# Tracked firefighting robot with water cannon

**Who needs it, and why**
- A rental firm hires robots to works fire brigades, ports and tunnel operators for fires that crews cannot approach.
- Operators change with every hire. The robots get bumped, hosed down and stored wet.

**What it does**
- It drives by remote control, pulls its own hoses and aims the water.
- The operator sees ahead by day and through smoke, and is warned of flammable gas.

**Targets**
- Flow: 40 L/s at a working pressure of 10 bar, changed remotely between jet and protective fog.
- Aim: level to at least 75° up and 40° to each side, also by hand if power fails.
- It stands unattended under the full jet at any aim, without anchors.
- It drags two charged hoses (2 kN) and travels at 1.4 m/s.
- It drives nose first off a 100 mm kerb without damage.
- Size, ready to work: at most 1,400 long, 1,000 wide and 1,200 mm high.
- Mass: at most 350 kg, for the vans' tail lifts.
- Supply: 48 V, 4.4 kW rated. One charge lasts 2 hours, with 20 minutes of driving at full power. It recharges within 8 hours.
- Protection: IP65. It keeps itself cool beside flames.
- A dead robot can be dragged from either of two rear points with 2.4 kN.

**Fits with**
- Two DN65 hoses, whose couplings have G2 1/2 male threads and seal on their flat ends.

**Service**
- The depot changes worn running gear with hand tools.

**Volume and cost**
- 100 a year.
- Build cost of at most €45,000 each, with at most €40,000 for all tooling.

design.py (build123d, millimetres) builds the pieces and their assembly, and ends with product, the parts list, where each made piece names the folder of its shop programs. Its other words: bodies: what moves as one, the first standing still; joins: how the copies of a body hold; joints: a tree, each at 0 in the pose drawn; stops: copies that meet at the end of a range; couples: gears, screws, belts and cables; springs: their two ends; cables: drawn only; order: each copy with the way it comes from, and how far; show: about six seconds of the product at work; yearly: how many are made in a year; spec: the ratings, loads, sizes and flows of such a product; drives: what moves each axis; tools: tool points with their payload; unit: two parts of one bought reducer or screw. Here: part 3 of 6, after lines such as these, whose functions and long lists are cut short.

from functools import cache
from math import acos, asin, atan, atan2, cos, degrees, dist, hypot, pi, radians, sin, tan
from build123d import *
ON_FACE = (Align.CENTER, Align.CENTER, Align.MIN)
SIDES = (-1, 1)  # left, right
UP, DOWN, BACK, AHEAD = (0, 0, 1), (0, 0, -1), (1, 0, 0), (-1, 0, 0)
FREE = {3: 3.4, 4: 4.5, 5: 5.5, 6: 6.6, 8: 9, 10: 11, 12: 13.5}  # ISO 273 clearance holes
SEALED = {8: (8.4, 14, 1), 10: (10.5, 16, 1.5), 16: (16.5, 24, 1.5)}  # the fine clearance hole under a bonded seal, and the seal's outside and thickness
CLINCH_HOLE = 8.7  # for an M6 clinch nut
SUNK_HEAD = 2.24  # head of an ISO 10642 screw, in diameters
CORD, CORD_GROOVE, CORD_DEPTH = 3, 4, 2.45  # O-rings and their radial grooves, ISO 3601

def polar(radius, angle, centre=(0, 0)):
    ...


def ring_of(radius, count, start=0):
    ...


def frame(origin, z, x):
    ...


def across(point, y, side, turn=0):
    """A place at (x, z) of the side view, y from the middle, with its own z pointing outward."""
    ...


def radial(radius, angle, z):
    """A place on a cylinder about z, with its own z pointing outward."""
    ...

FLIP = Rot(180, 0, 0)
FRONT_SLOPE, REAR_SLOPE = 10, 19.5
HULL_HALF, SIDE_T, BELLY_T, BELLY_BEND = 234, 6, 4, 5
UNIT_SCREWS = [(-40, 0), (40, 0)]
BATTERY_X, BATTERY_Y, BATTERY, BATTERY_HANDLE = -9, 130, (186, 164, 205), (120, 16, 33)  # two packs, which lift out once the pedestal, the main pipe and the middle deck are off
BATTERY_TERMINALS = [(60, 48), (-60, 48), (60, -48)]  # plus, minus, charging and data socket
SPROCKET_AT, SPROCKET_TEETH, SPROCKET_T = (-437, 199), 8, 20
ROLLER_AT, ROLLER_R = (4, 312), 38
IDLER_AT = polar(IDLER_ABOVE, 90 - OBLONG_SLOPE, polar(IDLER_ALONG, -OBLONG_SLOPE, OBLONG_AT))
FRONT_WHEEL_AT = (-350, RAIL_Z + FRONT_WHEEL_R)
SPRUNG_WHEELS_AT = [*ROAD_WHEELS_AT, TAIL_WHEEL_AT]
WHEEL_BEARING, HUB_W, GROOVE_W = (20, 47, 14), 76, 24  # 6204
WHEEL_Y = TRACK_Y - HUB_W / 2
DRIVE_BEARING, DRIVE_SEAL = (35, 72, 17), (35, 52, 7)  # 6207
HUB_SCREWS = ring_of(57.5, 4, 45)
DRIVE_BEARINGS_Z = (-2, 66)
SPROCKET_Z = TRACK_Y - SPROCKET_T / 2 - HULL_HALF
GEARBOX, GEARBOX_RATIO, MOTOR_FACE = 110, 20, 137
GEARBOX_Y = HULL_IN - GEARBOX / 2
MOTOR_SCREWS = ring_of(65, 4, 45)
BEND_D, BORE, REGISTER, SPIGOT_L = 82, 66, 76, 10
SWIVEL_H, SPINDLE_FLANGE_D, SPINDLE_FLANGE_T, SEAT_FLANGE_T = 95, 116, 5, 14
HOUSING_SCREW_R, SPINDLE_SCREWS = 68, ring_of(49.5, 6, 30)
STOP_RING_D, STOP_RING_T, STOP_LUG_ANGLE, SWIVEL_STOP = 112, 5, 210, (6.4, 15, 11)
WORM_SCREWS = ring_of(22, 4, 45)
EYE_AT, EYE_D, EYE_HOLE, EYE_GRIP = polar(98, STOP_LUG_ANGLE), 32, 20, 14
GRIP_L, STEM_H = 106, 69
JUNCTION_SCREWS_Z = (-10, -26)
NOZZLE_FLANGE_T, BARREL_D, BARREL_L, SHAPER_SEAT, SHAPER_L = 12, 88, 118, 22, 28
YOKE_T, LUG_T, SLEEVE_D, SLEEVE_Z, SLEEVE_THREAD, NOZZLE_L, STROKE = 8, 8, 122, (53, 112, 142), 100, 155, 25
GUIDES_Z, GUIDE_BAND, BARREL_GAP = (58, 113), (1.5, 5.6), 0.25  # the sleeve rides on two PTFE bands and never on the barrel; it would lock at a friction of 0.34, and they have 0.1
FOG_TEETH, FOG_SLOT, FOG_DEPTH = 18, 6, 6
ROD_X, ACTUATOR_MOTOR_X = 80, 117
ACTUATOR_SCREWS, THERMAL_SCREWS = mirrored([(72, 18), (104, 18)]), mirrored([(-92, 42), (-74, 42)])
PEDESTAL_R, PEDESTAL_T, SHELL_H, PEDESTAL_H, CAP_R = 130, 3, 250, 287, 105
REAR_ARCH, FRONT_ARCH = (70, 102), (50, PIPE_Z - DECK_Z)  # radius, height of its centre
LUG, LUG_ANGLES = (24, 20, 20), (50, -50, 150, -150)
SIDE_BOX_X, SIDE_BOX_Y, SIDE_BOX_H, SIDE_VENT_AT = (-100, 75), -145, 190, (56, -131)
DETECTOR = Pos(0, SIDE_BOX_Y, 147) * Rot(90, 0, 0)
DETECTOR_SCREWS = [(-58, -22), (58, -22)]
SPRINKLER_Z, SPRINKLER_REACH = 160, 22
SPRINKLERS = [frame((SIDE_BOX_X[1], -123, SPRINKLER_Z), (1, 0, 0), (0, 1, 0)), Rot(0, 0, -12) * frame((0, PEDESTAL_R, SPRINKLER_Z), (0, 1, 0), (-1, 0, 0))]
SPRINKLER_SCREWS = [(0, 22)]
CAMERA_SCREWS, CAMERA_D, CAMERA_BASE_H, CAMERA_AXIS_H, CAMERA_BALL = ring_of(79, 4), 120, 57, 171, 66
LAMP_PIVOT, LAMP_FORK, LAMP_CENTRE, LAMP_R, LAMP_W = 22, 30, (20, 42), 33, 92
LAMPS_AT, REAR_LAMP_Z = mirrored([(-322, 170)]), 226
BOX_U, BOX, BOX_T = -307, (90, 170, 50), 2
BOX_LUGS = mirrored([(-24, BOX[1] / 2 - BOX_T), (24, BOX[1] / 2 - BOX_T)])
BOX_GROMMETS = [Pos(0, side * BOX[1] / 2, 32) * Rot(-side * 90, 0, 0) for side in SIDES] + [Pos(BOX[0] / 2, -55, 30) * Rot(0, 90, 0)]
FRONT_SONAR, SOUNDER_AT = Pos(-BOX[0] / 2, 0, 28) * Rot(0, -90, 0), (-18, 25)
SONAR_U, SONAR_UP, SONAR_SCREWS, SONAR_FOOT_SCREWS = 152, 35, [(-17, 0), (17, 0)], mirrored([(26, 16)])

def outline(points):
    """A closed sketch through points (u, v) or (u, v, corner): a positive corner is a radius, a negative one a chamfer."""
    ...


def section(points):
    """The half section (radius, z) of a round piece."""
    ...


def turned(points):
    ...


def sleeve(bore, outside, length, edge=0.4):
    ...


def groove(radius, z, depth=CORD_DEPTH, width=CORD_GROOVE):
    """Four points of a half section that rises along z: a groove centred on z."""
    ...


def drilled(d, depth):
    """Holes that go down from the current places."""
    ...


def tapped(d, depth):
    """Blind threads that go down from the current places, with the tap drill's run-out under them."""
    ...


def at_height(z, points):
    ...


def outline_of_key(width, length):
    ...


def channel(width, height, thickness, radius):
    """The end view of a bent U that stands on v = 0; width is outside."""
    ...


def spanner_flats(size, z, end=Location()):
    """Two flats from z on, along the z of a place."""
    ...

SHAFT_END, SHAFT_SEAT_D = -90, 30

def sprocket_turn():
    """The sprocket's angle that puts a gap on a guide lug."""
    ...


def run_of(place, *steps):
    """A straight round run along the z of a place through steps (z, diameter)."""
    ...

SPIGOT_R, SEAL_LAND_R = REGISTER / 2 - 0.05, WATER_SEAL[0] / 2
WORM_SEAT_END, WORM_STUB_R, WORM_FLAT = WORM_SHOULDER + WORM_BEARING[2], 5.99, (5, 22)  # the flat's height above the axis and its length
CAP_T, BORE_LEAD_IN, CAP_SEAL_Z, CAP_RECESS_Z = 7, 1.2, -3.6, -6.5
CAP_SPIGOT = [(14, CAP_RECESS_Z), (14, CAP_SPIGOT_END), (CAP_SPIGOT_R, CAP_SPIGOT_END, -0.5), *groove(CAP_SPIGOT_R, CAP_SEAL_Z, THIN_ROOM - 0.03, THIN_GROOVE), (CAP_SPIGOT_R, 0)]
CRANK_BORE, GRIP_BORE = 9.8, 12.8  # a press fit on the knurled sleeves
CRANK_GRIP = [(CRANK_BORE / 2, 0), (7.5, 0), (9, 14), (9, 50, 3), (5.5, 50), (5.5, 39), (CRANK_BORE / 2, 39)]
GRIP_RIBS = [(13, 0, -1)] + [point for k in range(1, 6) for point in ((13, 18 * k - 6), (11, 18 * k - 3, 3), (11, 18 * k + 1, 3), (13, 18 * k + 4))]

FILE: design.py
CARRY_GRIP = [(GRIP_BORE / 2, 0), *GRIP_RIBS, (13, GRIP_L, 2), (7.25, GRIP_L), (7.25, 64), (GRIP_BORE / 2, 64)]
MAST_STEM = [(0, -17), (6, -17, -1.2), (6, -4), (4.7, -4), (4.7, 0), (17, 0, -0.5), (17, 26, -2), (11, 26), (11, 48), (15, 48), (15, STEM_H, -1), (0, STEM_H)]
STEM_FLATS = (30, 20)  # spanner size and height


def make_crank_grip():
    return turned(CRANK_GRIP)


@cache
def make_carry_grip():
    return turned(CARRY_GRIP)


def make_mast_stem():
    with BuildPart() as stem:
        revolve(section(MAST_STEM), Axis.Z)
        spanner_flats(STEM_FLATS[0], 26 - STEM_FLATS[1])
        with Locations((0, 0, STEM_H)):
            tapped(10, 14)
    return stem.part


# ---------------------------------------------------------------- nozzle
BARREL_R, NOZZLE_SEALS_Z = BARREL_D / 2 - BARREL_GAP, (-5.5, 104)
GUIDE_ROOT_D = BARREL_D - 2 * GUIDE_BAND[0] - 0.06
GUIDE_GROOVES = [groove(BARREL_R, z, BARREL_R - GUIDE_ROOT_D / 2, GUIDE_BAND[1] + 0.2) for z in GUIDES_Z]
NOZZLE_BODY = [(BORE / 2, -SPIGOT_L, -0.6), (SPIGOT_R, -SPIGOT_L, -0.8), *groove(SPIGOT_R, NOZZLE_SEALS_Z[0]), (SPIGOT_R, 0), (SPINDLE_FLANGE_D / 2, 0, -0.5), (SPINDLE_FLANGE_D / 2, NOZZLE_FLANGE_T, -0.5),
               (BARREL_R, NOZZLE_FLANGE_T), *GUIDE_GROOVES[0], *groove(BARREL_R, NOZZLE_SEALS_Z[1], 2.25), *GUIDE_GROOVES[1],
               (BARREL_R, BARREL_L, -0.8), (37, BARREL_L), (31, BARREL_L - 6), (31, SHAPER_SEAT), (BORE / 2, SHAPER_SEAT)]
STREAM_SHAPER = [(0, 0), (BORE / 2 + 0.025, 0, -0.6), (BORE / 2 + 0.025, SHAPER_L, -0.6), (0, SHAPER_L)]
SHAPER_VANES, SHAPER_VANE_T, SHAPER_WINDOW = 4, 3, (11, 30)
BAFFLE_RIM, BAFFLE_FLARE = BARREL_L - SHAPER_SEAT + 4.3, 21  # the flare leaves a ring gap of 4 at the barrel's lip, for 40 litres a second at the working pressure of 10 bar
BAFFLE = [(0, -22), (6, -22, -1.2), (6, -4), (4.7, -4), (4.7, 0), (9, 0, -0.5), (9, BAFFLE_RIM - BAFFLE_FLARE, 20), (36, BAFFLE_RIM), (36, BARREL_L - SHAPER_SEAT + 13, -1),
          (0, BARREL_L - SHAPER_SEAT + 13)]
BAFFLE_PINS = ring_of(20, 2)  # for a face spanner
LUG_TOP = SLEEVE_Z[1] + LUG_T
NOZZLE_SLEEVE = [(BARREL_D / 2, SLEEVE_Z[0], -1.2), (SLEEVE_D / 2 - 6, SLEEVE_Z[0], -0.5), (SLEEVE_D / 2, SLEEVE_Z[0] + 10, 4), (SLEEVE_D / 2, SLEEVE_Z[1], 2), (SLEEVE_THREAD / 2, SLEEVE_Z[1]),
                 *groove(SLEEVE_THREAD / 2, LUG_TOP - 1, 1.5), (SLEEVE_THREAD / 2, SLEEVE_Z[2] - 0.5, -1.5), (BARREL_D / 2, SLEEVE_Z[2] - 0.5, -0.5)]
# Drawn back, the ring's cone lies behind the sheet that leaves the baffle, and the fog opens to 90 degrees and more
FOG_RING = [(SLEEVE_THREAD / 2, LUG_TOP, -1.5), (55, LUG_TOP), (55, LUG_TOP + 12), (60, LUG_TOP + 12, 1.5), (60, NOZZLE_L - FOG_DEPTH - 2, 1.5), (56, NOZZLE_L - FOG_DEPTH - 2), (56, NOZZLE_L, -0.3),
            (54.5, NOZZLE_L), (BARREL_D / 2, SLEEVE_Z[2] + 3), (BARREL_D / 2, SLEEVE_Z[2]), *groove(SLEEVE_THREAD / 2, SLEEVE_Z[2] - 2, -0.5)[-2::-1]]


def make_nozzle_body():
    with BuildPart() as body:
        revolve(section(NOZZLE_BODY), Axis.Z)
        with Locations(SPINDLE_SCREWS):
            Hole(FREE[6] / 2)
    return body.part


def shaper_windows():
    with BuildSketch() as windows:
        Circle(SHAPER_WINDOW[1])
        Circle(SHAPER_WINDOW[0], mode=Mode.SUBTRACT)
        with PolarLocations(SHAPER_WINDOW[1] / 2, SHAPER_VANES):
            Rectangle(SHAPER_WINDOW[1] + 2, SHAPER_VANE_T, mode=Mode.SUBTRACT)
        fillet(windows.vertices(), 5.2)
    return windows.sketch


def make_stream_shaper():
    with BuildPart() as shaper:
        revolve(section(STREAM_SHAPER), Axis.Z)
        extrude(shaper_windows(), SHAPER_L, mode=Mode.SUBTRACT)
        Hole(6)
    return shaper.part


def make_baffle():
    with BuildPart() as baffle:
        revolve(section(BAFFLE), Axis.Z)
        with at_height(BAFFLE[-1][1], BAFFLE_PINS):
            drilled(5, 5)
    return baffle.part


def make_nozzle_sleeve():
    return turned(NOZZLE_SLEEVE)


def make_fog_ring():
    with BuildPart() as ring:
        revolve(section(FOG_RING), Axis.Z)
        with Locations((0, 0, NOZZLE_L - FOG_DEPTH)), PolarLocations(51, FOG_TEETH):
            Box(16, FOG_SLOT, FOG_DEPTH, align=ON_FACE, mode=Mode.SUBTRACT)
    return ring.part

def make_sleeve_lug():
    with BuildPart() as lug:
        with BuildSketch():
            Circle(SLEEVE_D / 2 - 2)
            add(outline([(30, -48), (ROD_X + 13, -12, 10), (ROD_X + 13, 12, 10), (30, 48)]))
            Circle(SLEEVE_THREAD / 2 + 0.2, mode=Mode.SUBTRACT)
            with Locations((ROD_X, 0)):
                Circle(FREE[8] / 2, mode=Mode.SUBTRACT)
        extrude(amount=LUG_T)
    return lug.part


def make_nozzle_yoke():
    half = [(111, 27, 8), (64, 27, 10), (36, 60, 30), (-20, 60, 40), (-101, 52, 6), (-101, 32, 3), (-64, 32, 3)]
    with BuildPart() as yoke:
        extrude(outline(half + [(x, -y, r) for x, y, r in half[::-1]]), YOKE_T)
        Hole(BARREL_R + 0.2)
        with Locations(SPINDLE_SCREWS):
            Hole(FREE[6] / 2)
        with Locations(ACTUATOR_SCREWS + THERMAL_SCREWS):
            Hole(FREE[5] / 2)
    return yoke.part


# ---------------------------------------------------------------- pedestal and brackets
SHELL_SEAM = 0.2  # degrees left open for the weld, above the front arch
LUG_SCREWS = [radial(PEDESTAL_R, angle, LUG[2] / 2) for angle in LUG_ANGLES]
REAR_LAMP_FOOT = radial(PEDESTAL_R, 0, REAR_LAMP_Z)
HOSE_HOLE = radial(PEDESTAL_R, -72, SPRINKLER_Z)  # behind the side box


def sprinkler_holes(place):
    with Locations(place):
        drilled(14, 4)
        with Locations(SPRINKLER_SCREWS):
            drilled(CLINCH_HOLE, 4)


def make_pedestal_shell():
    with BuildPart() as drum:
        Cylinder(PEDESTAL_R, SHELL_H, 360 - SHELL_SEAM, rotation=(0, 0, 180 + SHELL_SEAM / 2), align=(Align.NONE, Align.NONE, Align.NONE))
        for (radius, height), way in ((REAR_ARCH, 1), (FRONT_ARCH, -1)):
            with BuildSketch(Plane.YZ.offset(way * 90)):
                SlotCenterToCenter(2 * height, 2 * radius, rotation=90)
            extrude(amount=way * 50, mode=Mode.SUBTRACT)
        with Locations(HOSE_HOLE):
            drilled(50, 8)
    skin = drum.faces().sort_by(SortBy.AREA)[-1]
    with BuildPart() as shell:
        thicken(skin, -PEDESTAL_T)
        with Locations(LUG_SCREWS):
            drilled(FREE[6], 5)
        with Locations(REAR_LAMP_FOOT):
            drilled(CLINCH_HOLE, 5)
        sprinkler_holes(SPRINKLERS[1])
    return shell.part


CAP_DROP, HAND_HOLE = 22, 128  # with the camera off, a hand reaches the hoses' fittings
PEDESTAL_CAP = [(HAND_HOLE / 2, PEDESTAL_H), (CAP_R, PEDESTAL_H, 9), (PEDESTAL_R, PEDESTAL_H - CAP_DROP, 9), (PEDESTAL_R, SHELL_H)]
CAP_SLOPE = degrees(atan2(CAP_DROP, PEDESTAL_R - CAP_R))
CAP_INSIDE = [(HAND_HOLE / 2, PEDESTAL_H - PEDESTAL_T), (CAP_R - PEDESTAL_T * tan(radians(CAP_SLOPE / 2)), PEDESTAL_H - PEDESTAL_T, 9 - PEDESTAL_T),
              (PEDESTAL_R - PEDESTAL_T, PEDESTAL_H - CAP_DROP - PEDESTAL_T * tan(radians(45 - CAP_SLOPE / 2)), 9 - PEDESTAL_T), (PEDESTAL_R - PEDESTAL_T, SHELL_H)]


def make_pedestal_cap():
    with BuildPart() as cap:
        revolve(section(PEDESTAL_CAP + CAP_INSIDE[::-1]), Axis.Z)
        with Locations(CAMERA_SCREWS):
            Hole(CLINCH_HOLE / 2)
    return cap.part


def side_box_legs():
    """How far the side box's front and rear walls reach toward the shell."""
    return [-(PEDESTAL_R ** 2 - (abs(x) - PEDESTAL_T) ** 2) ** 0.5 for x in SIDE_BOX_X]


def make_side_box():
    (front, rear), (front_leg, rear_leg), t = SIDE_BOX_X, side_box_legs(), PEDESTAL_T
    with BuildPart() as box:
        extrude(outline([(front, front_leg), (front, SIDE_BOX_Y, 2 * t), (rear, SIDE_BOX_Y, 2 * t), (rear, rear_leg), (rear - t, rear_leg), (rear - t, SIDE_BOX_Y + t, t),
                         (front + t, SIDE_BOX_Y + t, t), (front + t, front_leg)]), SIDE_BOX_H)
        with Locations(DETECTOR), Locations(DETECTOR_SCREWS):
            drilled(CLINCH_HOLE, t)
        sprinkler_holes(SPRINKLERS[0])
    return box.part


def make_side_box_lid():
    with BuildPart() as lid:
        extrude(outline([(SIDE_BOX_X[0], -70), (SIDE_BOX_X[0], SIDE_BOX_Y, 2 * PEDESTAL_T), (SIDE_BOX_X[1], SIDE_BOX_Y, 2 * PEDESTAL_T), (SIDE_BOX_X[1], -70)]), PEDESTAL_T)
        Hole(PEDESTAL_R)
        with Locations(SIDE_VENT_AT):
            Hole(6.2)
    return lid.part


BOX_SCREWS = [Pos(x, y + BOX_T * (1 if y > 0 else -1), LUG[2] / 2) * Rot(-90 if y > 0 else 90, 0, 0) for x, y in BOX_LUGS]


def make_sensor_box():
    """A lid with four skirts; its corners stay open, and drain it."""
    (long, wide, high), reach = BOX, 2 * BOX_T + 0.5
    with BuildPart() as box:
        extrude(Pos(0, 0, high) * FLIP * (Plane.XZ * channel(long, high, BOX_T, BOX_T)), wide / 2 - reach, both=True)
        extrude(Pos(0, 0, high) * FLIP * (Plane.YZ * channel(wide, high, BOX_T, BOX_T)), long / 2 - reach, both=True)
        with Locations(BOX_SCREWS):
            drilled(FREE[6], BOX_T)
        with Locations(BOX_GROMMETS):
            drilled(10, BOX_T)
        with Locations(FRONT_SONAR):
            drilled(24.4, BOX_T)
        with at_height(high, [SOUNDER_AT]):
            drilled(16.4, BOX_T)
    return box.part


@cache
def make_lamp_bracket():
    with BuildPart() as bracket:
        extrude(Plane.YZ * channel(LAMP_FORK + 6, LAMP_PIVOT + 11, 3, 3), 11, both=True)
        fillet(bracket.edges().filter_by(Axis.Y).group_by(Axis.Z)[-1], 10)
        Hole(FREE[6] / 2)
        with Locations(Pos(0, 0, LAMP_PIVOT) * Rot(90, 0, 0)):
            Hole(FREE[6] / 2)
    return bracket.part


SONAR = Rot(0, -REAR_SLOPE, 0) * Pos(0, 0, SONAR_UP) * frame((3, 0, 0), (1, 0, 0), (0, 1, 0))  # on the bracket, level


def make_sonar_bracket():
    up = 90 + REAR_SLOPE
    with BuildPart() as bracket:
        top = polar(SONAR_UP + 24, up)
        extrude(Plane.XZ * outline([(36, 0), (0, 0, 6), top, polar(3, up - 90, top), (3 / tan(radians(up / 2)), 3, 3), (36, 3)]), 25, both=True)
        with Locations(SONAR_FOOT_SCREWS):
            Hole(FREE[5] / 2)
        with Locations(SONAR):
            drilled(9, 3)
            with Locations(SONAR_SCREWS):
                drilled(FREE[4], 3)
    return bracket.part


SPRINKLER_BORE, SPRINKLER_END = 14, -62
SPRINKLER_NOZZLE = [(SPRINKLER_BORE / 2, 12, -0.5), (10.48, 12, -1.2), (10.48, 3), (9, 3), (9, 0), (16, 0, -1), (16, SPRINKLER_END, -4), (0, SPRINKLER_END), (0, -56), (SPRINKLER_BORE / 2, -56)]  # G1/2
# The jets of each pair meet just outside and break into an upright fan of mist. The right nozzle wets monitor, front deck, right track and rear cover.
# The side box screens the left one from the front: it wets left track, middle deck and rear cover. The camera has only their drift
SPRAY_D, SPRAY_APART, SPRAY_TOE_IN, SPRAY_WALL, SPRAY_TOP, SPRAY_PITCH = 1.5, 2.6, 9, 11.5, -11, 7.5
SPRAY_FACE_D = 6  # each pair starts on a spot face that is square to its fan
LEFT_FANS = [(355, -42), (295, -40), (265, -38), (235, -30)]  # bearing from the rear, and slope; from the top down
RIGHT_FANS = [(355, -42), (80, -38), (135, -30), (177, -16), (184, 12), (193, 28)]
AIMING_SLOT = (3, 2)  # a screwdriver turns the nozzle until this lies fore and aft, and thread sealant holds it so


def spray_faces(fans):
    """The floor of each spot face, with z along its fan, and how far that lies under the skin."""
    depths = [round(SPRAY_FACE_D / 2 * tan(radians(abs(slope))) + 0.3, 1) for _, slope in fans]
    return [(radial(16, bearing_, SPRAY_TOP - k * SPRAY_PITCH) * Rot(0, -slope, 0) * Pos(0, 0, -depth), depth) for k, ((bearing_, slope), depth) in enumerate(zip(fans, depths))]


def spray_holes(fans):
    """The place and the depth of each hole."""
    return [(floor * Pos(0, side * SPRAY_APART / 2, 0) * Rot(side * SPRAY_TOE_IN, 0, 0) * Pos(0, 0, 0.5), round(SPRAY_WALL / cos(radians(slope)) - depth, 1))
            for (floor, depth), (_, slope) in zip(spray_faces(fans), fans) for side in SIDES]


def sprinkler_nozzle(fans):
    with BuildPart() as nozzle:
        revolve(section(SPRINKLER_NOZZLE), Axis.Z)
        with Locations([floor for floor, _ in spray_faces(fans)]):
            Cylinder(SPRAY_FACE_D / 2, 10, align=ON_FACE, mode=Mode.SUBTRACT)
        for place, depth in spray_holes(fans):
            with Locations(place):
                drilled(SPRAY_D, depth)
        with Locations((0, 0, SPRINKLER_END)):
            Box(40, *AIMING_SLOT, align=ON_FACE, mode=Mode.SUBTRACT)
    return nozzle.part


def make_left_sprinkler_nozzle():
    return sprinkler_nozzle(LEFT_FANS)


def make_right_sprinkler_nozzle():
    return sprinkler_nozzle(RIGHT_FANS)


# ---------------------------------------------------------------- standard parts
KEY_SIZE = {3: 2.5, 4: 3, 5: 4, 6: 5, 8: 6, 10: 8, 12: 10}
CAP_HEAD = {3: 5.5, 4: 7, 5: 8.5, 6: 10, 8: 13, 10: 16, 12: 18}
BUTTON_HEAD = {3: (5.7, 1.65), 4: (7.6, 2.2), 5: (9.5, 2.75), 6: (10.5, 3.3), 8: (14, 4.4), 10: (17.5, 5.5)}
NUTS = {6: (10, 5.2, 7), 8: (13, 6.8, 9.2), 12: (18, 10.8, 14.9), 16: (24, 14.8, 19.6)}  # across flats, height, height with the nylon insert


def hexagon(flats, z, height, mode=Mode.ADD):
    extrude(Pos(0, 0, z) * outline(ring_of(flats / 3 ** 0.5, 6)), height, mode=mode)


def shank(d, length):
    return [(0, -length), (d / 2, -length, -0.1 * d)]


@cache
def screw(kind, d, length):
    """ISO 4762 cap, 7380 button and 10642 countersunk screws, 4026 flat and 4028 dog point set screws, and the ISO 4017 bolt."""
    with BuildPart() as piece:
        if kind == "ISO4762":
            revolve(section(shank(d, length) + [(d / 2, 0), (CAP_HEAD[d] / 2, 0), (CAP_HEAD[d] / 2, d, -0.08 * d), (0, d)]), Axis.Z)
            hexagon(KEY_SIZE[d], d, -0.55 * d, Mode.SUBTRACT)
        elif kind == "ISO7380":
            head, high = BUTTON_HEAD[d]
            revolve(section(shank(d, length) + [(d / 2, 0), (head / 2, 0), (head / 2, high, 0.85 * high), (0, high)]), Axis.Z)
            hexagon(0.62 * d, high, -0.6 * high, Mode.SUBTRACT)
        elif kind == "ISO10642":
            revolve(section(shank(d, length) + [(d / 2, (1 - SUNK_HEAD) * d / 2), (SUNK_HEAD * d / 2, 0), (0, 0)]), Axis.Z)
            hexagon(d * 2 / 3, 0, -0.44 * d, Mode.SUBTRACT)
        elif kind == "ISO4026":
            revolve(section(shank(d, length) + [(d / 2, 0), (0, 0)]), Axis.Z)
            hexagon(d / 2, 0, -d / 2, Mode.SUBTRACT)
        elif kind == "ISO4028":
            revolve(section([(0, -length), (d / 3, -length), (d / 3, d / 2 - length), (d / 2, d / 2 - length, -0.1 * d), (d / 2, 0), (0, 0)]), Axis.Z)
            hexagon(d / 2, 0, -d / 2, Mode.SUBTRACT)
        else:
            revolve(section(shank(d, length) + [(d / 2, 0), (0, 0)]), Axis.Z)
            hexagon(NUTS[d][0], 0, 0.66 * d)
    return piece.part


@cache
def nut(d, locking=False):
    flats, high, with_insert = NUTS[d]
    with BuildPart() as piece:
        hexagon(flats, 0, high)
        if locking:
            Cylinder(0.47 * flats, with_insert, align=ON_FACE)
        Hole(d / 2)
    return piece.part


@cache
def rod(d, length):
    return turned(shank(d, length) + [(d / 2, 0), (0, 0)])


@cache
def panel_nut(d):
    with BuildPart() as piece:
        hexagon(d + 6, 0, 5)
        Hole(d / 2)
    return piece.part


@cache
def ring(bore, outside, height):
    with BuildPart() as piece:
        Cylinder(outside / 2, height, align=ON_FACE)
        if bore:
            Hole(bore / 2)
    return piece.part


@cache
def bonded_seal(d):
    """As tightened, with its lip pressed flat."""
    return ring(d + 0.7, *SEALED[d][1:])


@cache
def spring_pin(d, length):
    with BuildPart() as piece:
        revolve(section(sleeve(0.6 * d, d, length, 0.3)), Axis.Z, 346)
    return piece.part


@cache
def make_clinch_nut():
    return turned([(3, -0.9), (CLINCH_HOLE / 2, -0.9), (CLINCH_HOLE / 2, 0), (5.5, 0), (5.5, 4), (3, 4)])


@cache
def inner_ring(bore, outside, width):
    return turned(sleeve(bore, bore + 0.32 * (outside - bore), width, 0.3))


@cache
def outer_ring(bore, outside, width):
    """With the balls and the seals, which lie back from its faces."""
    inside, land = bore / 2 + 0.16 * (outside - bore) + 0.1, outside / 2 - 0.14 * (outside - bore)
    return turned([(inside, 0.3), (land, 0.3), (land, 0), (outside / 2, 0, -0.3), (outside / 2, width, -0.3), (land, width), (land, width - 0.3), (inside, width - 0.3)])


SWIVEL_D = 80  # bore
SWIVEL_OD = 120  # outer diameter
SWIVEL_B = 16  # width
SWIVEL_PITCH = 99.0  # rollers' circle
SWIVEL_ROLLER = 6.1  # roller diameter, about
SWIVEL_SEAM = 120  # diameter at which the split shows


def make_swivel_outer_ring():
    p, h, c = SWIVEL_PITCH / 2, SWIVEL_ROLLER * 0.707, SWIVEL_B / 2
    with BuildPart() as ring:
        with BuildSketch(Plane.XZ):
            with BuildLine():  # the V is the rollers' track
                Polyline((p + 0.25, 0), (SWIVEL_OD / 2, 0), (SWIVEL_OD / 2, SWIVEL_B), (p + 0.25, SWIVEL_B), (p + 0.25, c + h), (p + 0.25 + h, c), (p + 0.25, c - h), close=True)
            make_face()
        revolve(axis=Axis.Z)
        chamfer(ring.edges().filter_by(GeomType.CIRCLE).group_by(SortBy.RADIUS)[-1], SWIVEL_B * 0.05)
        with BuildSketch(Plane.XZ):
            with Locations((SWIVEL_SEAM / 2, c)):
                Rectangle(0.8, SWIVEL_B * 0.04)
        revolve(axis=Axis.Z, mode=Mode.SUBTRACT)
    return ring.part


def make_swivel_inner_ring():
    p, h, c = SWIVEL_PITCH / 2, SWIVEL_ROLLER * 0.707, SWIVEL_B / 2
    with BuildPart() as ring:
        with BuildSketch(Plane.XZ):
            with BuildLine():
                Polyline((SWIVEL_D / 2, 0), (p - 0.25, 0), (p - 0.25, c - h), (p, c - h), (p + h, c), (p, c + h), (p - 0.25, c + h), (p - 0.25, SWIVEL_B), (SWIVEL_D / 2, SWIVEL_B), close=True)
            make_face()
        revolve(axis=Axis.Z)
        chamfer(ring.edges().filter_by(GeomType.CIRCLE).group_by(SortBy.RADIUS)[0], SWIVEL_B * 0.05)
        with BuildSketch(Plane.XZ):
            with Locations((SWIVEL_SEAM / 2, c)):
                Rectangle(0.8, SWIVEL_B * 0.04)
        revolve(axis=Axis.Z, mode=Mode.SUBTRACT)
    return ring.part


@cache
def lip_seal(bore, outside, width):
    return turned([(bore / 2, 1), (bore / 2 + 1.5, 1), (bore / 2 + 1.5, width - 2), (outside / 2 - 1.5, width - 2), (outside / 2 - 1.5, 0), (outside / 2, 0), (outside / 2, width, -0.4), (bore / 2, width)])


@cache
def u_cup(bore, outside, width):
    """Its lips face the water at z = 0, and flare into spindle and bore."""
    inside, out, flare = bore / 2, outside / 2, 0.35
    return turned([(inside - flare, 0), (inside + 1, 0), (inside + 1.8, width / 2), (out - 1.8, width / 2), (out - 1, 0), (out + flare, 0), (out, width / 2), (out, width, -0.3),
                   (inside, width, -0.3), (inside, width / 2)])


@cache
def o_ring(bore, cord=CORD):
    with BuildPart() as piece:
        Torus((bore + cord) / 2, cord / 2)
    return piece.part


@cache
def key(width, height, length):
    with BuildPart() as piece:
        extrude(outline_of_key(width, length), height)
    return piece.part


@cache
def make_gland():
    with BuildPart() as gland:
        revolve(section([(0, -8), (6, -8), (6, 5.5), (8.4, 5.5), (8.4, 22, 4), (0, 22)]), Axis.Z)
        hexagon(15, 0, 3.5)
        Hole(3.5)
    return gland.part


@cache
def make_grommet():
    return turned([(3.5, 2), (7.5, 2, 1), (7.5, 0), (5, 0), (5, -BOX_T), (7, -BOX_T), (5.5, -BOX_T - 2), (3.5, -BOX_T - 2)])


def make_lead_grommet():
    bore, neck, half = EYE_GRIP / 2, EYE_HOLE / 2, STOP_RING_T / 2
    return turned([(bore, half + 2, 1), (neck + 2.5, half + 2, 1), (neck + 2.5, half), (neck, half), (neck, -half), (neck + 2, -half), (neck + 0.5, -half - 2), (bore, -half - 2, 1)])


P_CLIP_D = 15  # diameter of the cable, pipe or hose that it holds
P_CLIP_W = 15  # width of the steel band
P_CLIP_T = 1  # thickness of the band
P_CLIP_LINER = 1.8  # thickness of the rubber under the band
P_CLIP_BEND = 1.5  # inner radius of the upper leg's bend
P_CLIP_HOLE = 6.4  # screw hole
P_CLIP_HX = 16.0  # from the bundle's axis to the screw
P_CLIP_END = 23.5  # from the bundle's axis to the legs' end
P_CLIP_RUN = 7.08  # straight rubber on the lower leg
P_CLIP_ARC = 292  # how far the rubber goes round the loop
P_CLIP_WIDE = 17.4  # width over the rubber


def make_p_clip_band():
    r, b = P_CLIP_D / 2 + P_CLIP_LINER + P_CLIP_T / 2, P_CLIP_BEND + P_CLIP_T / 2  # to the middle of the band: the loop, the upper leg's bend
    zl, zu = r + P_CLIP_T / 2, 1.5 * P_CLIP_T + 0.2
    fall = asin((zl - zu - b) / (r + b))
    xb = (r + b) * cos(fall)
    deg = degrees(fall)
    with BuildPart() as band:
        with BuildLine(Plane.XZ) as path:
            Line((P_CLIP_END, P_CLIP_T / 2), (0, P_CLIP_T / 2))
            CenterArc((0, zl), r, -90, -270 - deg)
            CenterArc((xb, zu + b), b, 180 - deg, 90 + deg)
            Line((xb, zu), (P_CLIP_END, zu))
        with BuildSketch(Plane(origin=(P_CLIP_END, 0, P_CLIP_T / 2), x_dir=(0, 1, 0), z_dir=(-1, 0, 0))):
            Rectangle(P_CLIP_W, P_CLIP_T)
        sweep(path=path.line)
        with Locations((P_CLIP_HX, 0)):
            Cylinder(P_CLIP_HOLE / 2, 10, mode=Mode.SUBTRACT)
        fillet(band.edges().filter_by(Axis.Z).group_by(Axis.X)[-1], 0.4 * P_CLIP_W)  # the legs' rounded ends
    return band.part


def make_p_clip_liner():
    r = P_CLIP_D / 2 + P_CLIP_LINER  # the band's inside
    zl = r + P_CLIP_T
    with BuildPart() as liner:
        with BuildSketch(Plane.YZ) as channel_:  # a channel that grips the band's edges
            with Locations((0, (P_CLIP_T + P_CLIP_LINER - 0.8) / 2)):
                Rectangle(P_CLIP_WIDE, P_CLIP_T + P_CLIP_LINER + 0.8)
            with Locations((0, P_CLIP_T / 2)):
                Rectangle(P_CLIP_W + 0.1, P_CLIP_T + 0.1, mode=Mode.SUBTRACT)
            with Locations((0, -0.5)):
                Rectangle(P_CLIP_W - 4, 1.2, mode=Mode.SUBTRACT)
        extrude(amount=P_CLIP_RUN)
        revolve(channel_.sketch, axis=Axis((0, 0, zl), (0, 1, 0)), revolution_arc=P_CLIP_ARC)
        split(bisect_by=Plane.XY)  # the screw presses the lips flat on the face below
    return liner.part


EYE_BOLT_D = 8  # thread, major diameter
EYE_BOLT_PITCH = 1.25  # thread pitch
EYE_BOLT_L = 13  # thread length below the collar
EYE_BOLT_COLLAR = 20  # collar diameter
EYE_BOLT_E = 6  # collar height
EYE_BOLT_OUTER = 36  # ring, outer diameter
EYE_BOLT_INNER = 20  # ring, inner diameter
EYE_BOLT_H = 36  # from the seat to the ring's top


def make_eye_bolt_bolt():
    wire = (EYE_BOLT_OUTER - EYE_BOLT_INNER) / 2
    middle = EYE_BOLT_H - EYE_BOLT_OUTER / 2
    with BuildPart() as bolt:
        Cylinder(EYE_BOLT_D / 2, EYE_BOLT_L, align=(Align.CENTER, Align.CENTER, Align.MAX))
        chamfer(bolt.faces().sort_by(Axis.Z)[0].edges(), EYE_BOLT_PITCH * 0.6)
        # the collar rises as a cone into the ring
        Cylinder(EYE_BOLT_COLLAR / 2, 0.45 * EYE_BOLT_E, align=(Align.CENTER, Align.CENTER, Align.MIN))
        with Locations((0, 0, 0.45 * EYE_BOLT_E)):
            Cone(0.49 * EYE_BOLT_COLLAR, 0.28 * wire, 0.55 * EYE_BOLT_E, align=(Align.CENTER, Align.CENTER, Align.MIN))
        with Locations(Location((0, 0, middle), (90, 0, 0))):
            Torus(EYE_BOLT_OUTER / 2 - wire / 2, wire / 2)
    return bolt.part


def fitting(thread, length, flats, high, tail, bore):
    """A screw-in fitting: thread, hexagon and what stands above it."""
    with BuildPart() as piece:
        revolve(section([(0, -length), (thread / 2, -length, -0.5), (thread / 2, high), *tail, (0, tail[-1][1])]), Axis.Z)
        hexagon(flats, 0, high)
        if bore:
            Hole(bore / 2)
    return piece.part


@cache
def make_grease_nipple():
    return fitting(6, 6, 7, 3, [(2, 3), (2, 6), (3.2, 7.5), (2.2, 10)], 0)


@cache
def make_hose_fitting():
    return fitting(10, 8, 14, 6, [(6.5, 6), (6.5, 22, -1)], 0)


def make_hull_vent():
    return fitting(12, 8, 16, 4, [(7.5, 4), (7.5, 8, 2)], 0)


def make_side_box_vent():
    return fitting(12, 10, 19, 4, [(9, 4), (9, 6), (11, 6), (11, 12, 2)], 0)


def make_drain_cock():
    with BuildPart() as cock:
        add(fitting(12, 10, 17, 22, [(5, 22), (5, 32, -1)], 0))
        with Locations((12, 0, 12)):
            Box(10, 7, 7)
        with Locations((18, 0, 18)):
            Box(3, 9, 24)
    return cock.part


def panel_device(head, depth):
    """A device for a 22 mm panel hole, with its barrel and contact block behind the wall."""
    with BuildPart() as device:
        revolve(section([(0, -depth), (10.5, -depth), (10.5, -14), (11, -14), (11, 0), *head, (0, head[-1][1])]), Axis.Z)
    return device.part


def make_key_switch():
    with BuildPart() as switch:
        add(panel_device([(18, 0), (18, 6, -1.5), (11, 6), (11, 16, -1)], 40))
        with Locations((0, 0, 16)):
            Box(3, 20, 16, align=ON_FACE)
    return switch.part


def make_start_button():
    return panel_device([(14, 0), (14, 12, -1), (11, 12), (11, 14, 1)], 32)


def make_stop_button():
    return panel_device([(15, 0), (15, 8, -1), (9, 8), (9, 14), (18, 14), (18, 26, 7)], 42)


def make_charge_socket():
    return panel_device([(15, 0), (15, 4), (13.5, 4), (13.5, 20, -2)], 28)


# ---------------------------------------------------------------- bought units
@cache
def make_gearbox():
    """Its origin is the middle of the output, whose z points to the hull's wall; the motor goes on at +x."""
    half = GEARBOX / 2
    with BuildPart() as case:
        Box(GEARBOX, GEARBOX, GEARBOX)
        fillet(case.edges().filter_by(Axis.Z), 6)
        add(run_of(Rot(0, 90, 0), (half, 100), (MOTOR_FACE - 16, 100)))
        extrude(Plane.YZ.offset(MOTOR_FACE) * outline([(x, y, 5) for x, y in ring_of(76, 4, 45)]), -16)
        add(run_of(Pos(), (half, DRIVE_BEARING[1] - 0.1), (half + SIDE_T + DRIVE_BEARINGS_Z[0] - 0.2, DRIVE_BEARING[1] - 0.1)))  # pilot, which retains the shaft's bearing
        add(run_of(Pos(), (4 - half, 46.2), (half - 6, 46.2), (half - 6, 40.2), (half, 40.2), (half, 64), (half + 6, 64)), mode=Mode.SUBTRACT)
        add(run_of(Rot(0, 90, 0), (0, 20.2), (29.9, 20.2), (29.9, 36.2), (MOTOR_FACE - 49.9, 36.2), (MOTOR_FACE - 49.9, 30.2), (MOTOR_FACE - 4, 30.2), (MOTOR_FACE - 4, 95.1), (MOTOR_FACE, 95.1)), mode=Mode.SUBTRACT)
        with at_height(half, HUB_SCREWS):
            drilled(10, 20)
        with Locations(radial(MOTOR_FACE, 0, 0)), Locations(MOTOR_SCREWS):
            drilled(8, 16)
    return case.part


@cache
def make_gearbox_output():
    with BuildPart() as hub:
        add(run_of(Pos(), (4.1 - GEARBOX / 2, 46), (GEARBOX / 2 - 6.1, 46), (GEARBOX / 2 - 6.1, 40), (GEARBOX / 2 - 0.5, 40)))
        with Locations((0, 0, GEARBOX / 2)):
            drilled(SHAFT_SEAT_D, 90)
            Box(SHAFT_SEAT_D / 2 + 3.3, 8.04, 90, align=(Align.MIN, Align.CENTER, Align.MAX), mode=Mode.SUBTRACT)
    return hub.part


@cache
def make_gearbox_input():
    """From the motor's face; its keyed hub takes the motor's shaft."""
    with BuildPart() as hub:
        revolve(section([(0, 24 - MOTOR_FACE), (10, 24 - MOTOR_FACE), (10, 30 - MOTOR_FACE), (18, 30 - MOTOR_FACE), (18, -50), (15, -50), (15, -5), (9.5, -5), (9.5, -42), (0, -42)]), Axis.Z)
        with Locations((6, 0, -42)):
            Box(12.6, 6.04, 40, align=ON_FACE, mode=Mode.SUBTRACT)
    return hub.part


MOTOR_L, BRAKE_L, ENCODER_L = 130, 40, 24


@cache
def make_drive_motor():
    with BuildPart() as motor:
        extrude(outline([(x, y, 5) for x, y in ring_of(76, 4, 45)]), 12)
        revolve(section([(0, -3.5), (47.5, -3.5, -0.5), (47.5, 12), (52, 12), *[p for z in range(30, 120, 14) for p in groove(52, z, 3, 5)], (52, MOTOR_L, -1), (0, MOTOR_L)]), Axis.Z)
        add(run_of(Pos(), (-4, 19.2), (19.9, 19.2), (19.9, 57), (100.1, 57), (100.1, 19.2), (MOTOR_L - 10, 19.2)), mode=Mode.SUBTRACT)
        with Locations(MOTOR_SCREWS):
            Hole(FREE[8] / 2)
        with Locations((-58, 0, 100)):
            Box(20, 34, 40)  # power socket
    return motor.part


@cache
def make_drive_brake():
    return turned([(0, 0), (50, 0, -1), (50, BRAKE_L, -2), (0, BRAKE_L)])


@cache
def make_drive_encoder():
    with BuildPart() as encoder:
        revolve(section([(0, 0), (34, 0), (34, ENCODER_L, 4), (0, ENCODER_L)]), Axis.Z)
        add(run_of(Pos(0, 0, 11) * Rot(0, -90, 0), (30, 16), (56, 16)))  # the encoder's socket
    return encoder.part


@cache
def make_drive_rotor():
    with BuildPart() as rotor:
        revolve(section([(0, -40), (9.5, -40, -1), (9.5, 20), (28, 20), (28, 100), (9.5, 100), (9.5, MOTOR_L - 10.5), (0, MOTOR_L - 10.5)]), Axis.Z)
        extrude(radial(6, 0, -22) * outline_of_key(6, 32), 6)
    return rotor.part


def worm_drive_head(far, thickness):
    """The gear head of a worm's motor: z = 0 is the housing's face and z points away from it."""
    extrude(outline([(-30, -30, 6), (far, -30, 6), (far, 30, 6), (-30, 30, 6)]), thickness)
    revolve(section(CAP_SPIGOT + [(0, 0), (0, CAP_RECESS_Z)]), Axis.Z)
    add(run_of(Pos(), (CAP_RECESS_Z, 18.2), (1.9, 18.2), (1.9, 22.2), (thickness - 3.1, 22.2)), mode=Mode.SUBTRACT)
    with Locations(WORM_SCREWS):
        Hole(FREE[5] / 2)


GEAR_HEAD_T, TILT_MOTOR_X, PLUG_L = 30, 64, 26
PAN_SOCKET, TILT_SOCKET = Pos(28, 45, 28) * Rot(0, 90, 0), Pos(TILT_MOTOR_X, 0, -136) * FLIP
ACTUATOR_SOCKET, THERMAL_SOCKET = Pos(100, -26, 52) * Rot(90, 0, 0), Pos(-83, -28, -75) * Rot(90, 0, 0)


def lead_plug(place):
    """A keyed M12 socket with its lead's plug screwed on, so that the unit comes off without its lead."""
    add(run_of(place, (-1, 12), (4, 12), (4, 15), (16, 15), (16, 12), (PLUG_L, 9)))


def make_pan_gear_head():
    with BuildPart() as head:
        worm_drive_head(30, GEAR_HEAD_T)
        with Locations((0, 45, 2)):
            Box(56, 30, 52, align=ON_FACE)
        lead_plug(PAN_SOCKET)
    return head.part


def make_pan_motor():
    with BuildPart() as motor:
        revolve(Pos(0, 60, 28) * Rot(-90, 0, 0) * section([(0, 0), (26, 0), (26, 82), (23, 82), (23, 100, 3), (0, 100)]), Axis((0, 0, 28), (0, 1, 0)))
    return motor.part


def make_tilt_gear_head():
    with BuildPart() as head:
        worm_drive_head(TILT_MOTOR_X + 30, GEAR_HEAD_T)
        add(run_of(Pos(TILT_MOTOR_X, 0, 0), (-36, 52), (0, 52)))
    return head.part


def make_tilt_motor():
    with BuildPart() as motor:
        revolve(Pos(TILT_MOTOR_X, 0, -36) * section([(0, 0), (28, 0, -1), (28, -82), (24, -82), (24, -100, 3), (0, -100)]), Axis((TILT_MOTOR_X, 0, 0), (0, 0, 1)))
        lead_plug(TILT_SOCKET)
    return motor.part


def worm_drive_hub():
    """The hollow output that the worm's flat end plugs into."""
    with BuildPart() as hub:
        add(run_of(Pos(), (0, 18), (2, 18), (2, 22), (GEAR_HEAD_T - 3.2, 22)))
        with BuildSketch():
            Circle(6)
        extrude(amount=3, mode=Mode.SUBTRACT)
        with BuildSketch():
            Circle(6)
            with Locations((WORM_FLAT[0] + 0.03, 0)):
                Rectangle(4, 14, align=(Align.MIN, Align.CENTER), mode=Mode.SUBTRACT)
        extrude(amount=GEAR_HEAD_T - 5, mode=Mode.SUBTRACT)
    return hub.part


ACTUATOR_Z = (NOZZLE_FLANGE_T + YOKE_T, 75)
PISTON_Z = (58, 66)


def make_actuator_case():
    with BuildPart() as case:
        extrude(Pos(0, 0, ACTUATOR_Z[0]) * outline([(64, -26, 5), (ACTUATOR_MOTOR_X + 24, -26, 25.5), (ACTUATOR_MOTOR_X + 24, 26, 25.5), (64, 26, 5)]), ACTUATOR_Z[1] - ACTUATOR_Z[0])
        extrude(Plane.XZ * outline([(ACTUATOR_MOTOR_X - 7, ACTUATOR_Z[0]), (ACTUATOR_MOTOR_X + 26, ACTUATOR_Z[0]), (ACTUATOR_MOTOR_X + 26, ACTUATOR_Z[0] + 42)]), 30, both=True, mode=Mode.SUBTRACT)
        add(run_of(Pos(ROD_X, 0, 0), (PISTON_Z[0] - STROKE, 20.2), (PISTON_Z[1], 20.2), (PISTON_Z[1], 14.1), (ACTUATOR_Z[1], 14.1)), mode=Mode.SUBTRACT)
        with Locations(Pos(0, 0, ACTUATOR_Z[0]) * FLIP), Locations(ACTUATOR_SCREWS):
            drilled(5, 11)
        lead_plug(ACTUATOR_SOCKET)
    return case.part


def make_actuator_motor():
    return turned([(0, 0), (23, 0), (23, 10), (22, 10), (22, 48, 3), (0, 48)])


def make_actuator_rod():
    return turned([(0, PISTON_Z[0]), (10, PISTON_Z[0]), (10, PISTON_Z[1]), (7, PISTON_Z[1]), (7, SLEEVE_Z[1]), (4, SLEEVE_Z[1]), (4, LUG_TOP + 12, -0.6), (0, LUG_TOP + 12)])


def make_thermal_camera():
    top = ACTUATOR_Z[0]
    with BuildPart() as camera:
        extrude(Pos(0, 0, -122) * outline([(x, y, 5) for x, y in ((-118, -28), (-66, -28), (-66, 28), (-118, 28))]), 122 + top + 26)
        extrude(Pos(0, 0, top + 26) * outline([(x, y, 10) for x, y in ((-130, -33), (-66, -33), (-66, 33), (-130, 33))]), 88)
        extrude(Pos(0, 0, top) * outline([(x, y, 4) for x, y in ((-100, -50), (-67, -50), (-67, 50), (-100, 50))]), 8)
        with Locations((-98, 0, top + 114)):
            drilled(44, 6)
        with at_height(top + 8, THERMAL_SCREWS):
            drilled(5, 8)
        lead_plug(THERMAL_SOCKET)
    return camera.part


def make_weather_sensor():
    return turned([(0, -12), (5, -12), (5, 0), (20, 0), (26, 8, 3), *groove(26, 38, 1.5, 3), (26, 58), (22, 62), (22, 76), (36, 76, 1), (36, 103, 2), (0, 103)])


def make_junction_box():
    with BuildPart() as box:
        extrude(outline([(-33, -16, 3), (32, -16, 3), (32, 16, 3), (-33, 16, 3)]), 42)
        with at_height(42, [(-z, 0) for z in JUNCTION_SCREWS_Z]):
            CounterBoreHole(FREE[5] / 2, 5, 18)
        revolve(Pos(-17, 0, 42) * section([(0, 0), (11, 0), (11, 7, -1.5), (5, 7), (5, 3), (0, 3)]), Axis((-17, 0, 0), UP))  # spare entry
    return box.part


CAMERA_COLLAR_SCREWS = ring_of(65, 6)


def make_camera_foot():
    with BuildPart() as foot:
        revolve(section([(12, 0), (88, 0), (88, 6, -1), (71, 6), (64, 13), (64, 16), (69, 16), (69, 20), (12, 20)]), Axis.Z)
        with Locations(CAMERA_SCREWS):
            Hole(FREE[6] / 2)
    return foot.part


@cache
def make_camera_collar_screw():
    with BuildPart() as head:
        revolve(section([(0, 0), (3.5, 0), (3.5, 3, 1.5), (0, 3)]), Axis.Z)
        hexagon(3, 3, -2, Mode.SUBTRACT)
    return head.part


def make_camera_base():
    return turned([(0, 20), (CAMERA_D / 2, 20), (CAMERA_D / 2, CAMERA_BASE_H, -1), (25.1, CAMERA_BASE_H), (25.1, 36), (0, 36)])


CAMERA_HEAD_W = 78

def make_camera_yoke():
    with BuildPart() as yoke:
        revolve(section([(0, 36.1), (25, 36.1), (25, CAMERA_BASE_H + 0.3), (CAMERA_D / 2 + 1, CAMERA_BASE_H + 0.3, -1), (CAMERA_D / 2 + 1, 72), (CAMERA_D / 2 - 1, 76),
                         (CAMERA_D / 2 - 1, CAMERA_AXIS_H), (0, CAMERA_AXIS_H)]), Axis.Z)
        with Locations((0, 0, CAMERA_AXIS_H)):
            Sphere(CAMERA_BALL)
        with Locations([(0, side * (CAMERA_D / 2 + 10), CAMERA_AXIS_H) for side in SIDES]):
            Box(100, 20, 100, mode=Mode.SUBTRACT)
        extrude(Plane.YZ * outline([(-CAMERA_HEAD_W / 2 - 1, 250), (-CAMERA_HEAD_W / 2 - 1, 100, 38), (CAMERA_HEAD_W / 2 + 1, 100, 38), (CAMERA_HEAD_W / 2 + 1, 250)]), 80, both=True, mode=Mode.SUBTRACT)
        with Locations((0, 0, CAMERA_AXIS_H)):
            Cylinder(15.1, CAMERA_HEAD_W + 22, rotation=(90, 0, 0), mode=Mode.SUBTRACT)
        with Locations([radial(CAMERA_D / 2 + 4, angle, z) for angle in (52, 128, 232, 308) for z in (120, 185)]):
            drilled(6, 8)  # the side covers' screws
        with BuildPart(mode=Mode.SUBTRACT):  # and their seams
            for side in SIDES:
                extrude(Plane.YZ * outline([(side * y, z) for y, z in ((42, 250), (42, 102), (70, 102), (70, 103), (43, 103), (43, 250))]), 80, both=True)
            Cylinder(CAMERA_D / 2 - 2, CAMERA_AXIS_H, align=ON_FACE, mode=Mode.SUBTRACT)
            with Locations((0, 0, CAMERA_AXIS_H)):
                Sphere(CAMERA_BALL - 1, mode=Mode.SUBTRACT)
    return yoke.part


def make_camera_head():
    with BuildPart() as head:
        Sphere(CAMERA_BALL - 1)
        Box(140, CAMERA_HEAD_W, 140, mode=Mode.INTERSECT)
        Cylinder(15, CAMERA_HEAD_W + 21.6, rotation=(90, 0, 0))
        with Locations(radial(CAMERA_BALL, 180, 0)):
            drilled(56, 11)
        with Locations([Pos(CAMERA_BALL, side * 30, 44) * Rot(0, 90, 0) for side in SIDES]):
            drilled(7, 40)  # the back cover's screws
    return head.part


@cache
def make_lamp():
    """Its origin is the pivot; it shines along x."""
    x, z = LAMP_CENTRE
    with BuildPart() as lamp:
        extrude(Plane.XZ * outline([(x + 28, z - LAMP_R, 3), (x + 28, z + LAMP_R, 3), (x - LAMP_R, z + LAMP_R, LAMP_R - 1), (x - LAMP_R, z - LAMP_R, LAMP_R - 1)]), LAMP_W / 2, both=True)
        with Locations([Pos(x, 0, z) * Rot(0, angle, 0) * Pos(0, 0, LAMP_R) for angle in range(-100, 30, 20)]):
            Box(4, LAMP_W - 16, 12, mode=Mode.SUBTRACT)  # cooling fins
        with Locations((x + 28, 0, z)):
            Box(8, LAMP_W - 18, 44, mode=Mode.SUBTRACT)
        with Locations(radial(x + 28, 0, z)), GridLocations(53, 38, 2, 2):
            drilled(5, 2)  # the bezel's screws
        with Locations([Pos(x, side * LAMP_W / 2, z) * Rot(-side * 90, 0, 0) for side in SIDES]), GridLocations(36, 40, 2, 2):
            drilled(5, 2)  # the end caps' screws
        extrude(Plane.XZ * outline([(-9, -9, 8), (9, -9, 8), (24, 12), (-2, 22)]), LAMP_FORK / 2, both=True)
        Cylinder(FREE[6] / 2, LAMP_FORK, rotation=(90, 0, 0), mode=Mode.SUBTRACT)
    return lamp.part


@cache
def make_lamp_reflector():
    with BuildPart() as reflector:
        Box(44, LAMP_W - 18, 3, align=ON_FACE)
        with Locations((0, 0, 1)), GridLocations(21, 24, 2, 3):
            Cone(3, 10, 2, align=ON_FACE, mode=Mode.SUBTRACT)
    return reflector.part


SENSOR_PORT = Pos(0, -50, 26) * Rot(90, 0, 0)
DETECTOR_PORTS = [Pos(side * 52, 30, 20) * Rot(0, side * 90, 0) for side in SIDES]


def make_gas_detector():
    with BuildPart() as detector:
        revolve(section([(0, 0), (44, 0), (46, 58), (49, 58), (49, 94, 5), (32, 94), (30, 86), (0, 86)]), Axis.Z)
        add(run_of(SENSOR_PORT, (-20, 30), (0, 30)))
        extrude(outline([(-52, 12, 6), (52, 12, 6), (52, 49, 6), (-52, 49, 6)]), 40)
        extrude(outline([(-67, -31, 8), (67, -31, 8), (67, -13, 8), (-67, -13, 8)]), 6)
        with Locations(DETECTOR_SCREWS):
            Hole(FREE[6] / 2)
        with Locations((0, 0, 94)), PolarLocations(41, 8, 22.5):
            Box(12, 8, 6, mode=Mode.SUBTRACT)
    return detector.part


def make_gas_sensor():
    return turned([(0, 0), (13, 0), (13, 12), (21, 12, -1), *groove(21, 44, 1, 2), (21, 72, -2), (0, 72)])


@cache
def make_detector_plug():
    with BuildPart() as plug:
        hexagon(24, 0, 8)
        Cylinder(9, 16, align=ON_FACE)
    return plug.part


def make_rear_sonar():
    with BuildPart() as sonar:
        revolve(section([(0, 0), (25, 0), (25, 62, -2), (19, 62), (18, 59), (0, 59)]), Axis.Z)
        with at_height(59, [(0, 0), *ring_of(5, 6), *ring_of(10, 12), *ring_of(15, 18)]):
            drilled(3, 1.5)  # grille
        with Locations(FLIP), Locations(SONAR_SCREWS):
            drilled(4, 9)
    return sonar.part


def make_front_sonar():
    return turned([(0, -22), (12, -22), (12, 0), (17, 0), (17, 14), (15, 14), (15, 62, 3), (0, 62)])


def make_sounder():
    return turned([(0, -12), (8, -12), (8, 0), (22, 0), (22, 22), (19, 22), (19, 34, 4), (0, 34)])


NOSE_D, NOSE_ENDS, NOSE_GRIP = 12, (-19, 13), 8  # IEC 61076-2-101, M12 x 1 on both sides of the deck
SMA_D, SMA_END, SMA_GRIP = 6.35, -26, 5  # SMA, 1/4-36
DECK_PLUG_L, DECK_ELBOW, COAX_ELBOW = 44, (15, 27, 32), (9, 13, 16)  # an angled plug's diameter, height and arm


@cache
def make_deck_connector():
    with BuildPart() as connector:
        add(run_of(Pos(), (NOSE_ENDS[0], NOSE_D), (-9, NOSE_D), (-9, 16), (0, 16), (0, NOSE_D), (NOSE_ENDS[1], NOSE_D)))
        hexagon(20, 0, 4)
    return connector.part


@cache
def make_deck_plug():
    return turned([(NOSE_D / 2, 0), (7.5, 0, -0.5), (7.5, 14), (6.5, 14), (6.5, 30), (4.5, DECK_PLUG_L), (0, DECK_PLUG_L), (0, NOSE_GRIP), (NOSE_D / 2, NOSE_GRIP)])


def plug_exit(d, height, arm):
    """Where the lead leaves an angled plug."""
    return radial(arm, 0, height - d / 2)


@cache
def angled_plug(size, nose, grip):
    d, height, arm = size
    with BuildPart() as plug:
        revolve(section([(nose / 2, 0), (d / 2, 0, -0.5), (d / 2, height, 1), (0, height), (0, grip), (nose / 2, grip)]), Axis.Z)
        add(run_of(plug_exit(*size), (-arm, d - 3), (0, d - 3)))
    return plug.part


@cache
def make_antenna_base():
    return turned([(0, SMA_END), (SMA_D / 2, SMA_END), (SMA_D / 2, -18), (8, -18), (8, 0), (14, 0), (14, 6), (12.5, 6), (12.5, 48, -2), (4, 48), (4, 36), (0, 36)])


def whip(coil, length):
    return turned([(0, -10), (4, -10), (4, 0), (8, 0), (8, 14), (6, 18), (6, 70), (2.2, 80), (2.2, coil - 48), (6, coil - 45), (6, coil - 3), (1.3, coil), (1.3, length - 6), (2.5, length - 5), (2.5, length, 2), (0, length)])


@cache
def make_sprinkler_elbow():
    """z points out of the wall and y up."""
    with BuildPart() as elbow:
        extrude(outline([(-12, -12, 8), (12, -12, 8), (9, 30, 7), (-9, 30, 7)]), 4)
        add(run_of(Pos(), (-16, 12), (0, 12), (0, 22), (SPRINKLER_REACH, 22)))
        revolve(Pos(0, 0, SPRINKLER_REACH) * Rot(-90, 0, 0) * section([(0, -18), (17, -18), (17, 15, 13), (0, 15)]), Axis((0, 0, SPRINKLER_REACH), (0, 1, 0)))
        with Locations(Pos(0, -18, SPRINKLER_REACH) * Rot(90, 0, 0)):
            drilled(20.96, 14)
        with Locations(SPRINKLER_SCREWS):
            Hole(FREE[6] / 2)
    return elbow.part


@cache
def make_battery():
    long, wide, high = BATTERY_HANDLE
    with BuildPart() as battery:
        Box(*BATTERY, align=ON_FACE)
        fillet(battery.edges().filter_by(Axis.Z), 6)
        with at_height(BATTERY[2], BATTERY_TERMINALS):
            Cylinder(12, 10, align=ON_FACE)
        extrude(Pos(0, 0, BATTERY[2] + high) * FLIP * (Plane.XZ * channel(long, high, 8, 4)), wide / 2, both=True)  # carrying handle
    return battery.part


def module(size, screws, fins=0):
    """A closed unit on a foot plate, with a row of sockets on top."""
    with BuildPart() as unit:
        Box(2 * abs(screws[0][0]) + 10, size[1], 3, align=ON_FACE)
        Box(*size, align=ON_FACE)
        if fins:
            with Locations((-size[0] / 4, 0, size[2])), GridLocations(0, size[1] / fins, 1, fins - 1):
                Box(size[0] / 2, 4, 16, mode=Mode.SUBTRACT)
        with Locations((size[0] / 4, 0, size[2])):
            Box(14, size[1] - 14, 8, align=ON_FACE)
        with Locations(screws):
            Hole(FREE[4] / 2)
    return unit.part


def make_contactor():
    with BuildPart() as contactor:
        Box(90, 24, 3, align=ON_FACE)
        Cylinder(26, 56, align=ON_FACE)
        with at_height(56, [(-13, 0), (13, 0)]):
            Cylinder(6, 10, align=ON_FACE)
        with Locations(UNIT_SCREWS):
            Hole(FREE[4] / 2)
    return contactor.part


# ---------------------------------------------------------------- places
def on(place, points, z=0):
    return [place * Pos(x, y, z) for x, y in points]


def under(place, points, z=0):
    return [spot * FLIP for spot in on(place, points, z)]


def both_sides(points, y, turn=0):
    """Places at points of the side view: all on the left, then all on the right."""
    return [across(point, y, side, turn) for side in SIDES for point in points]


def raised(places, z):
    return [place * Pos(0, 0, z) for place in places]


def flipped(places):
    return [place * FLIP for place in places]


HUBS, SHAFTS = both_sides([SPROCKET_AT], HULL_HALF), both_sides([SPROCKET_AT], HULL_HALF, sprocket_turn())
GEARBOXES = raised(HUBS, GEARBOX_Y - HULL_HALF)
MOTORS = [frame((SPROCKET_AT[0] + MOTOR_FACE, side * GEARBOX_Y, SPROCKET_AT[1]), (1, 0, 0), (0, 0, -1)) for side in SIDES]
SPROCKETS = raised(SHAFTS, SPROCKET_Z)
WHEELS_AT = {"front wheel": FRONT_WHEEL_AT, "top roller": ROLLER_AT, **{f"road wheel {k + 1}": at for k, at in enumerate(SPRUNG_WHEELS_AT)}, "idler": IDLER_AT}
WHEELS = both_sides(list(WHEELS_AT.values()), WHEEL_Y)
WHEEL_BEARINGS = [wheel * Pos(0, 0, z) for wheel in WHEELS for z in (0, HUB_W - WHEEL_BEARING[2])]
WHEEL_ENDS = both_sides(list(WHEELS_AT.values())[:-1], WHEEL_Y + HUB_W + 0.1)
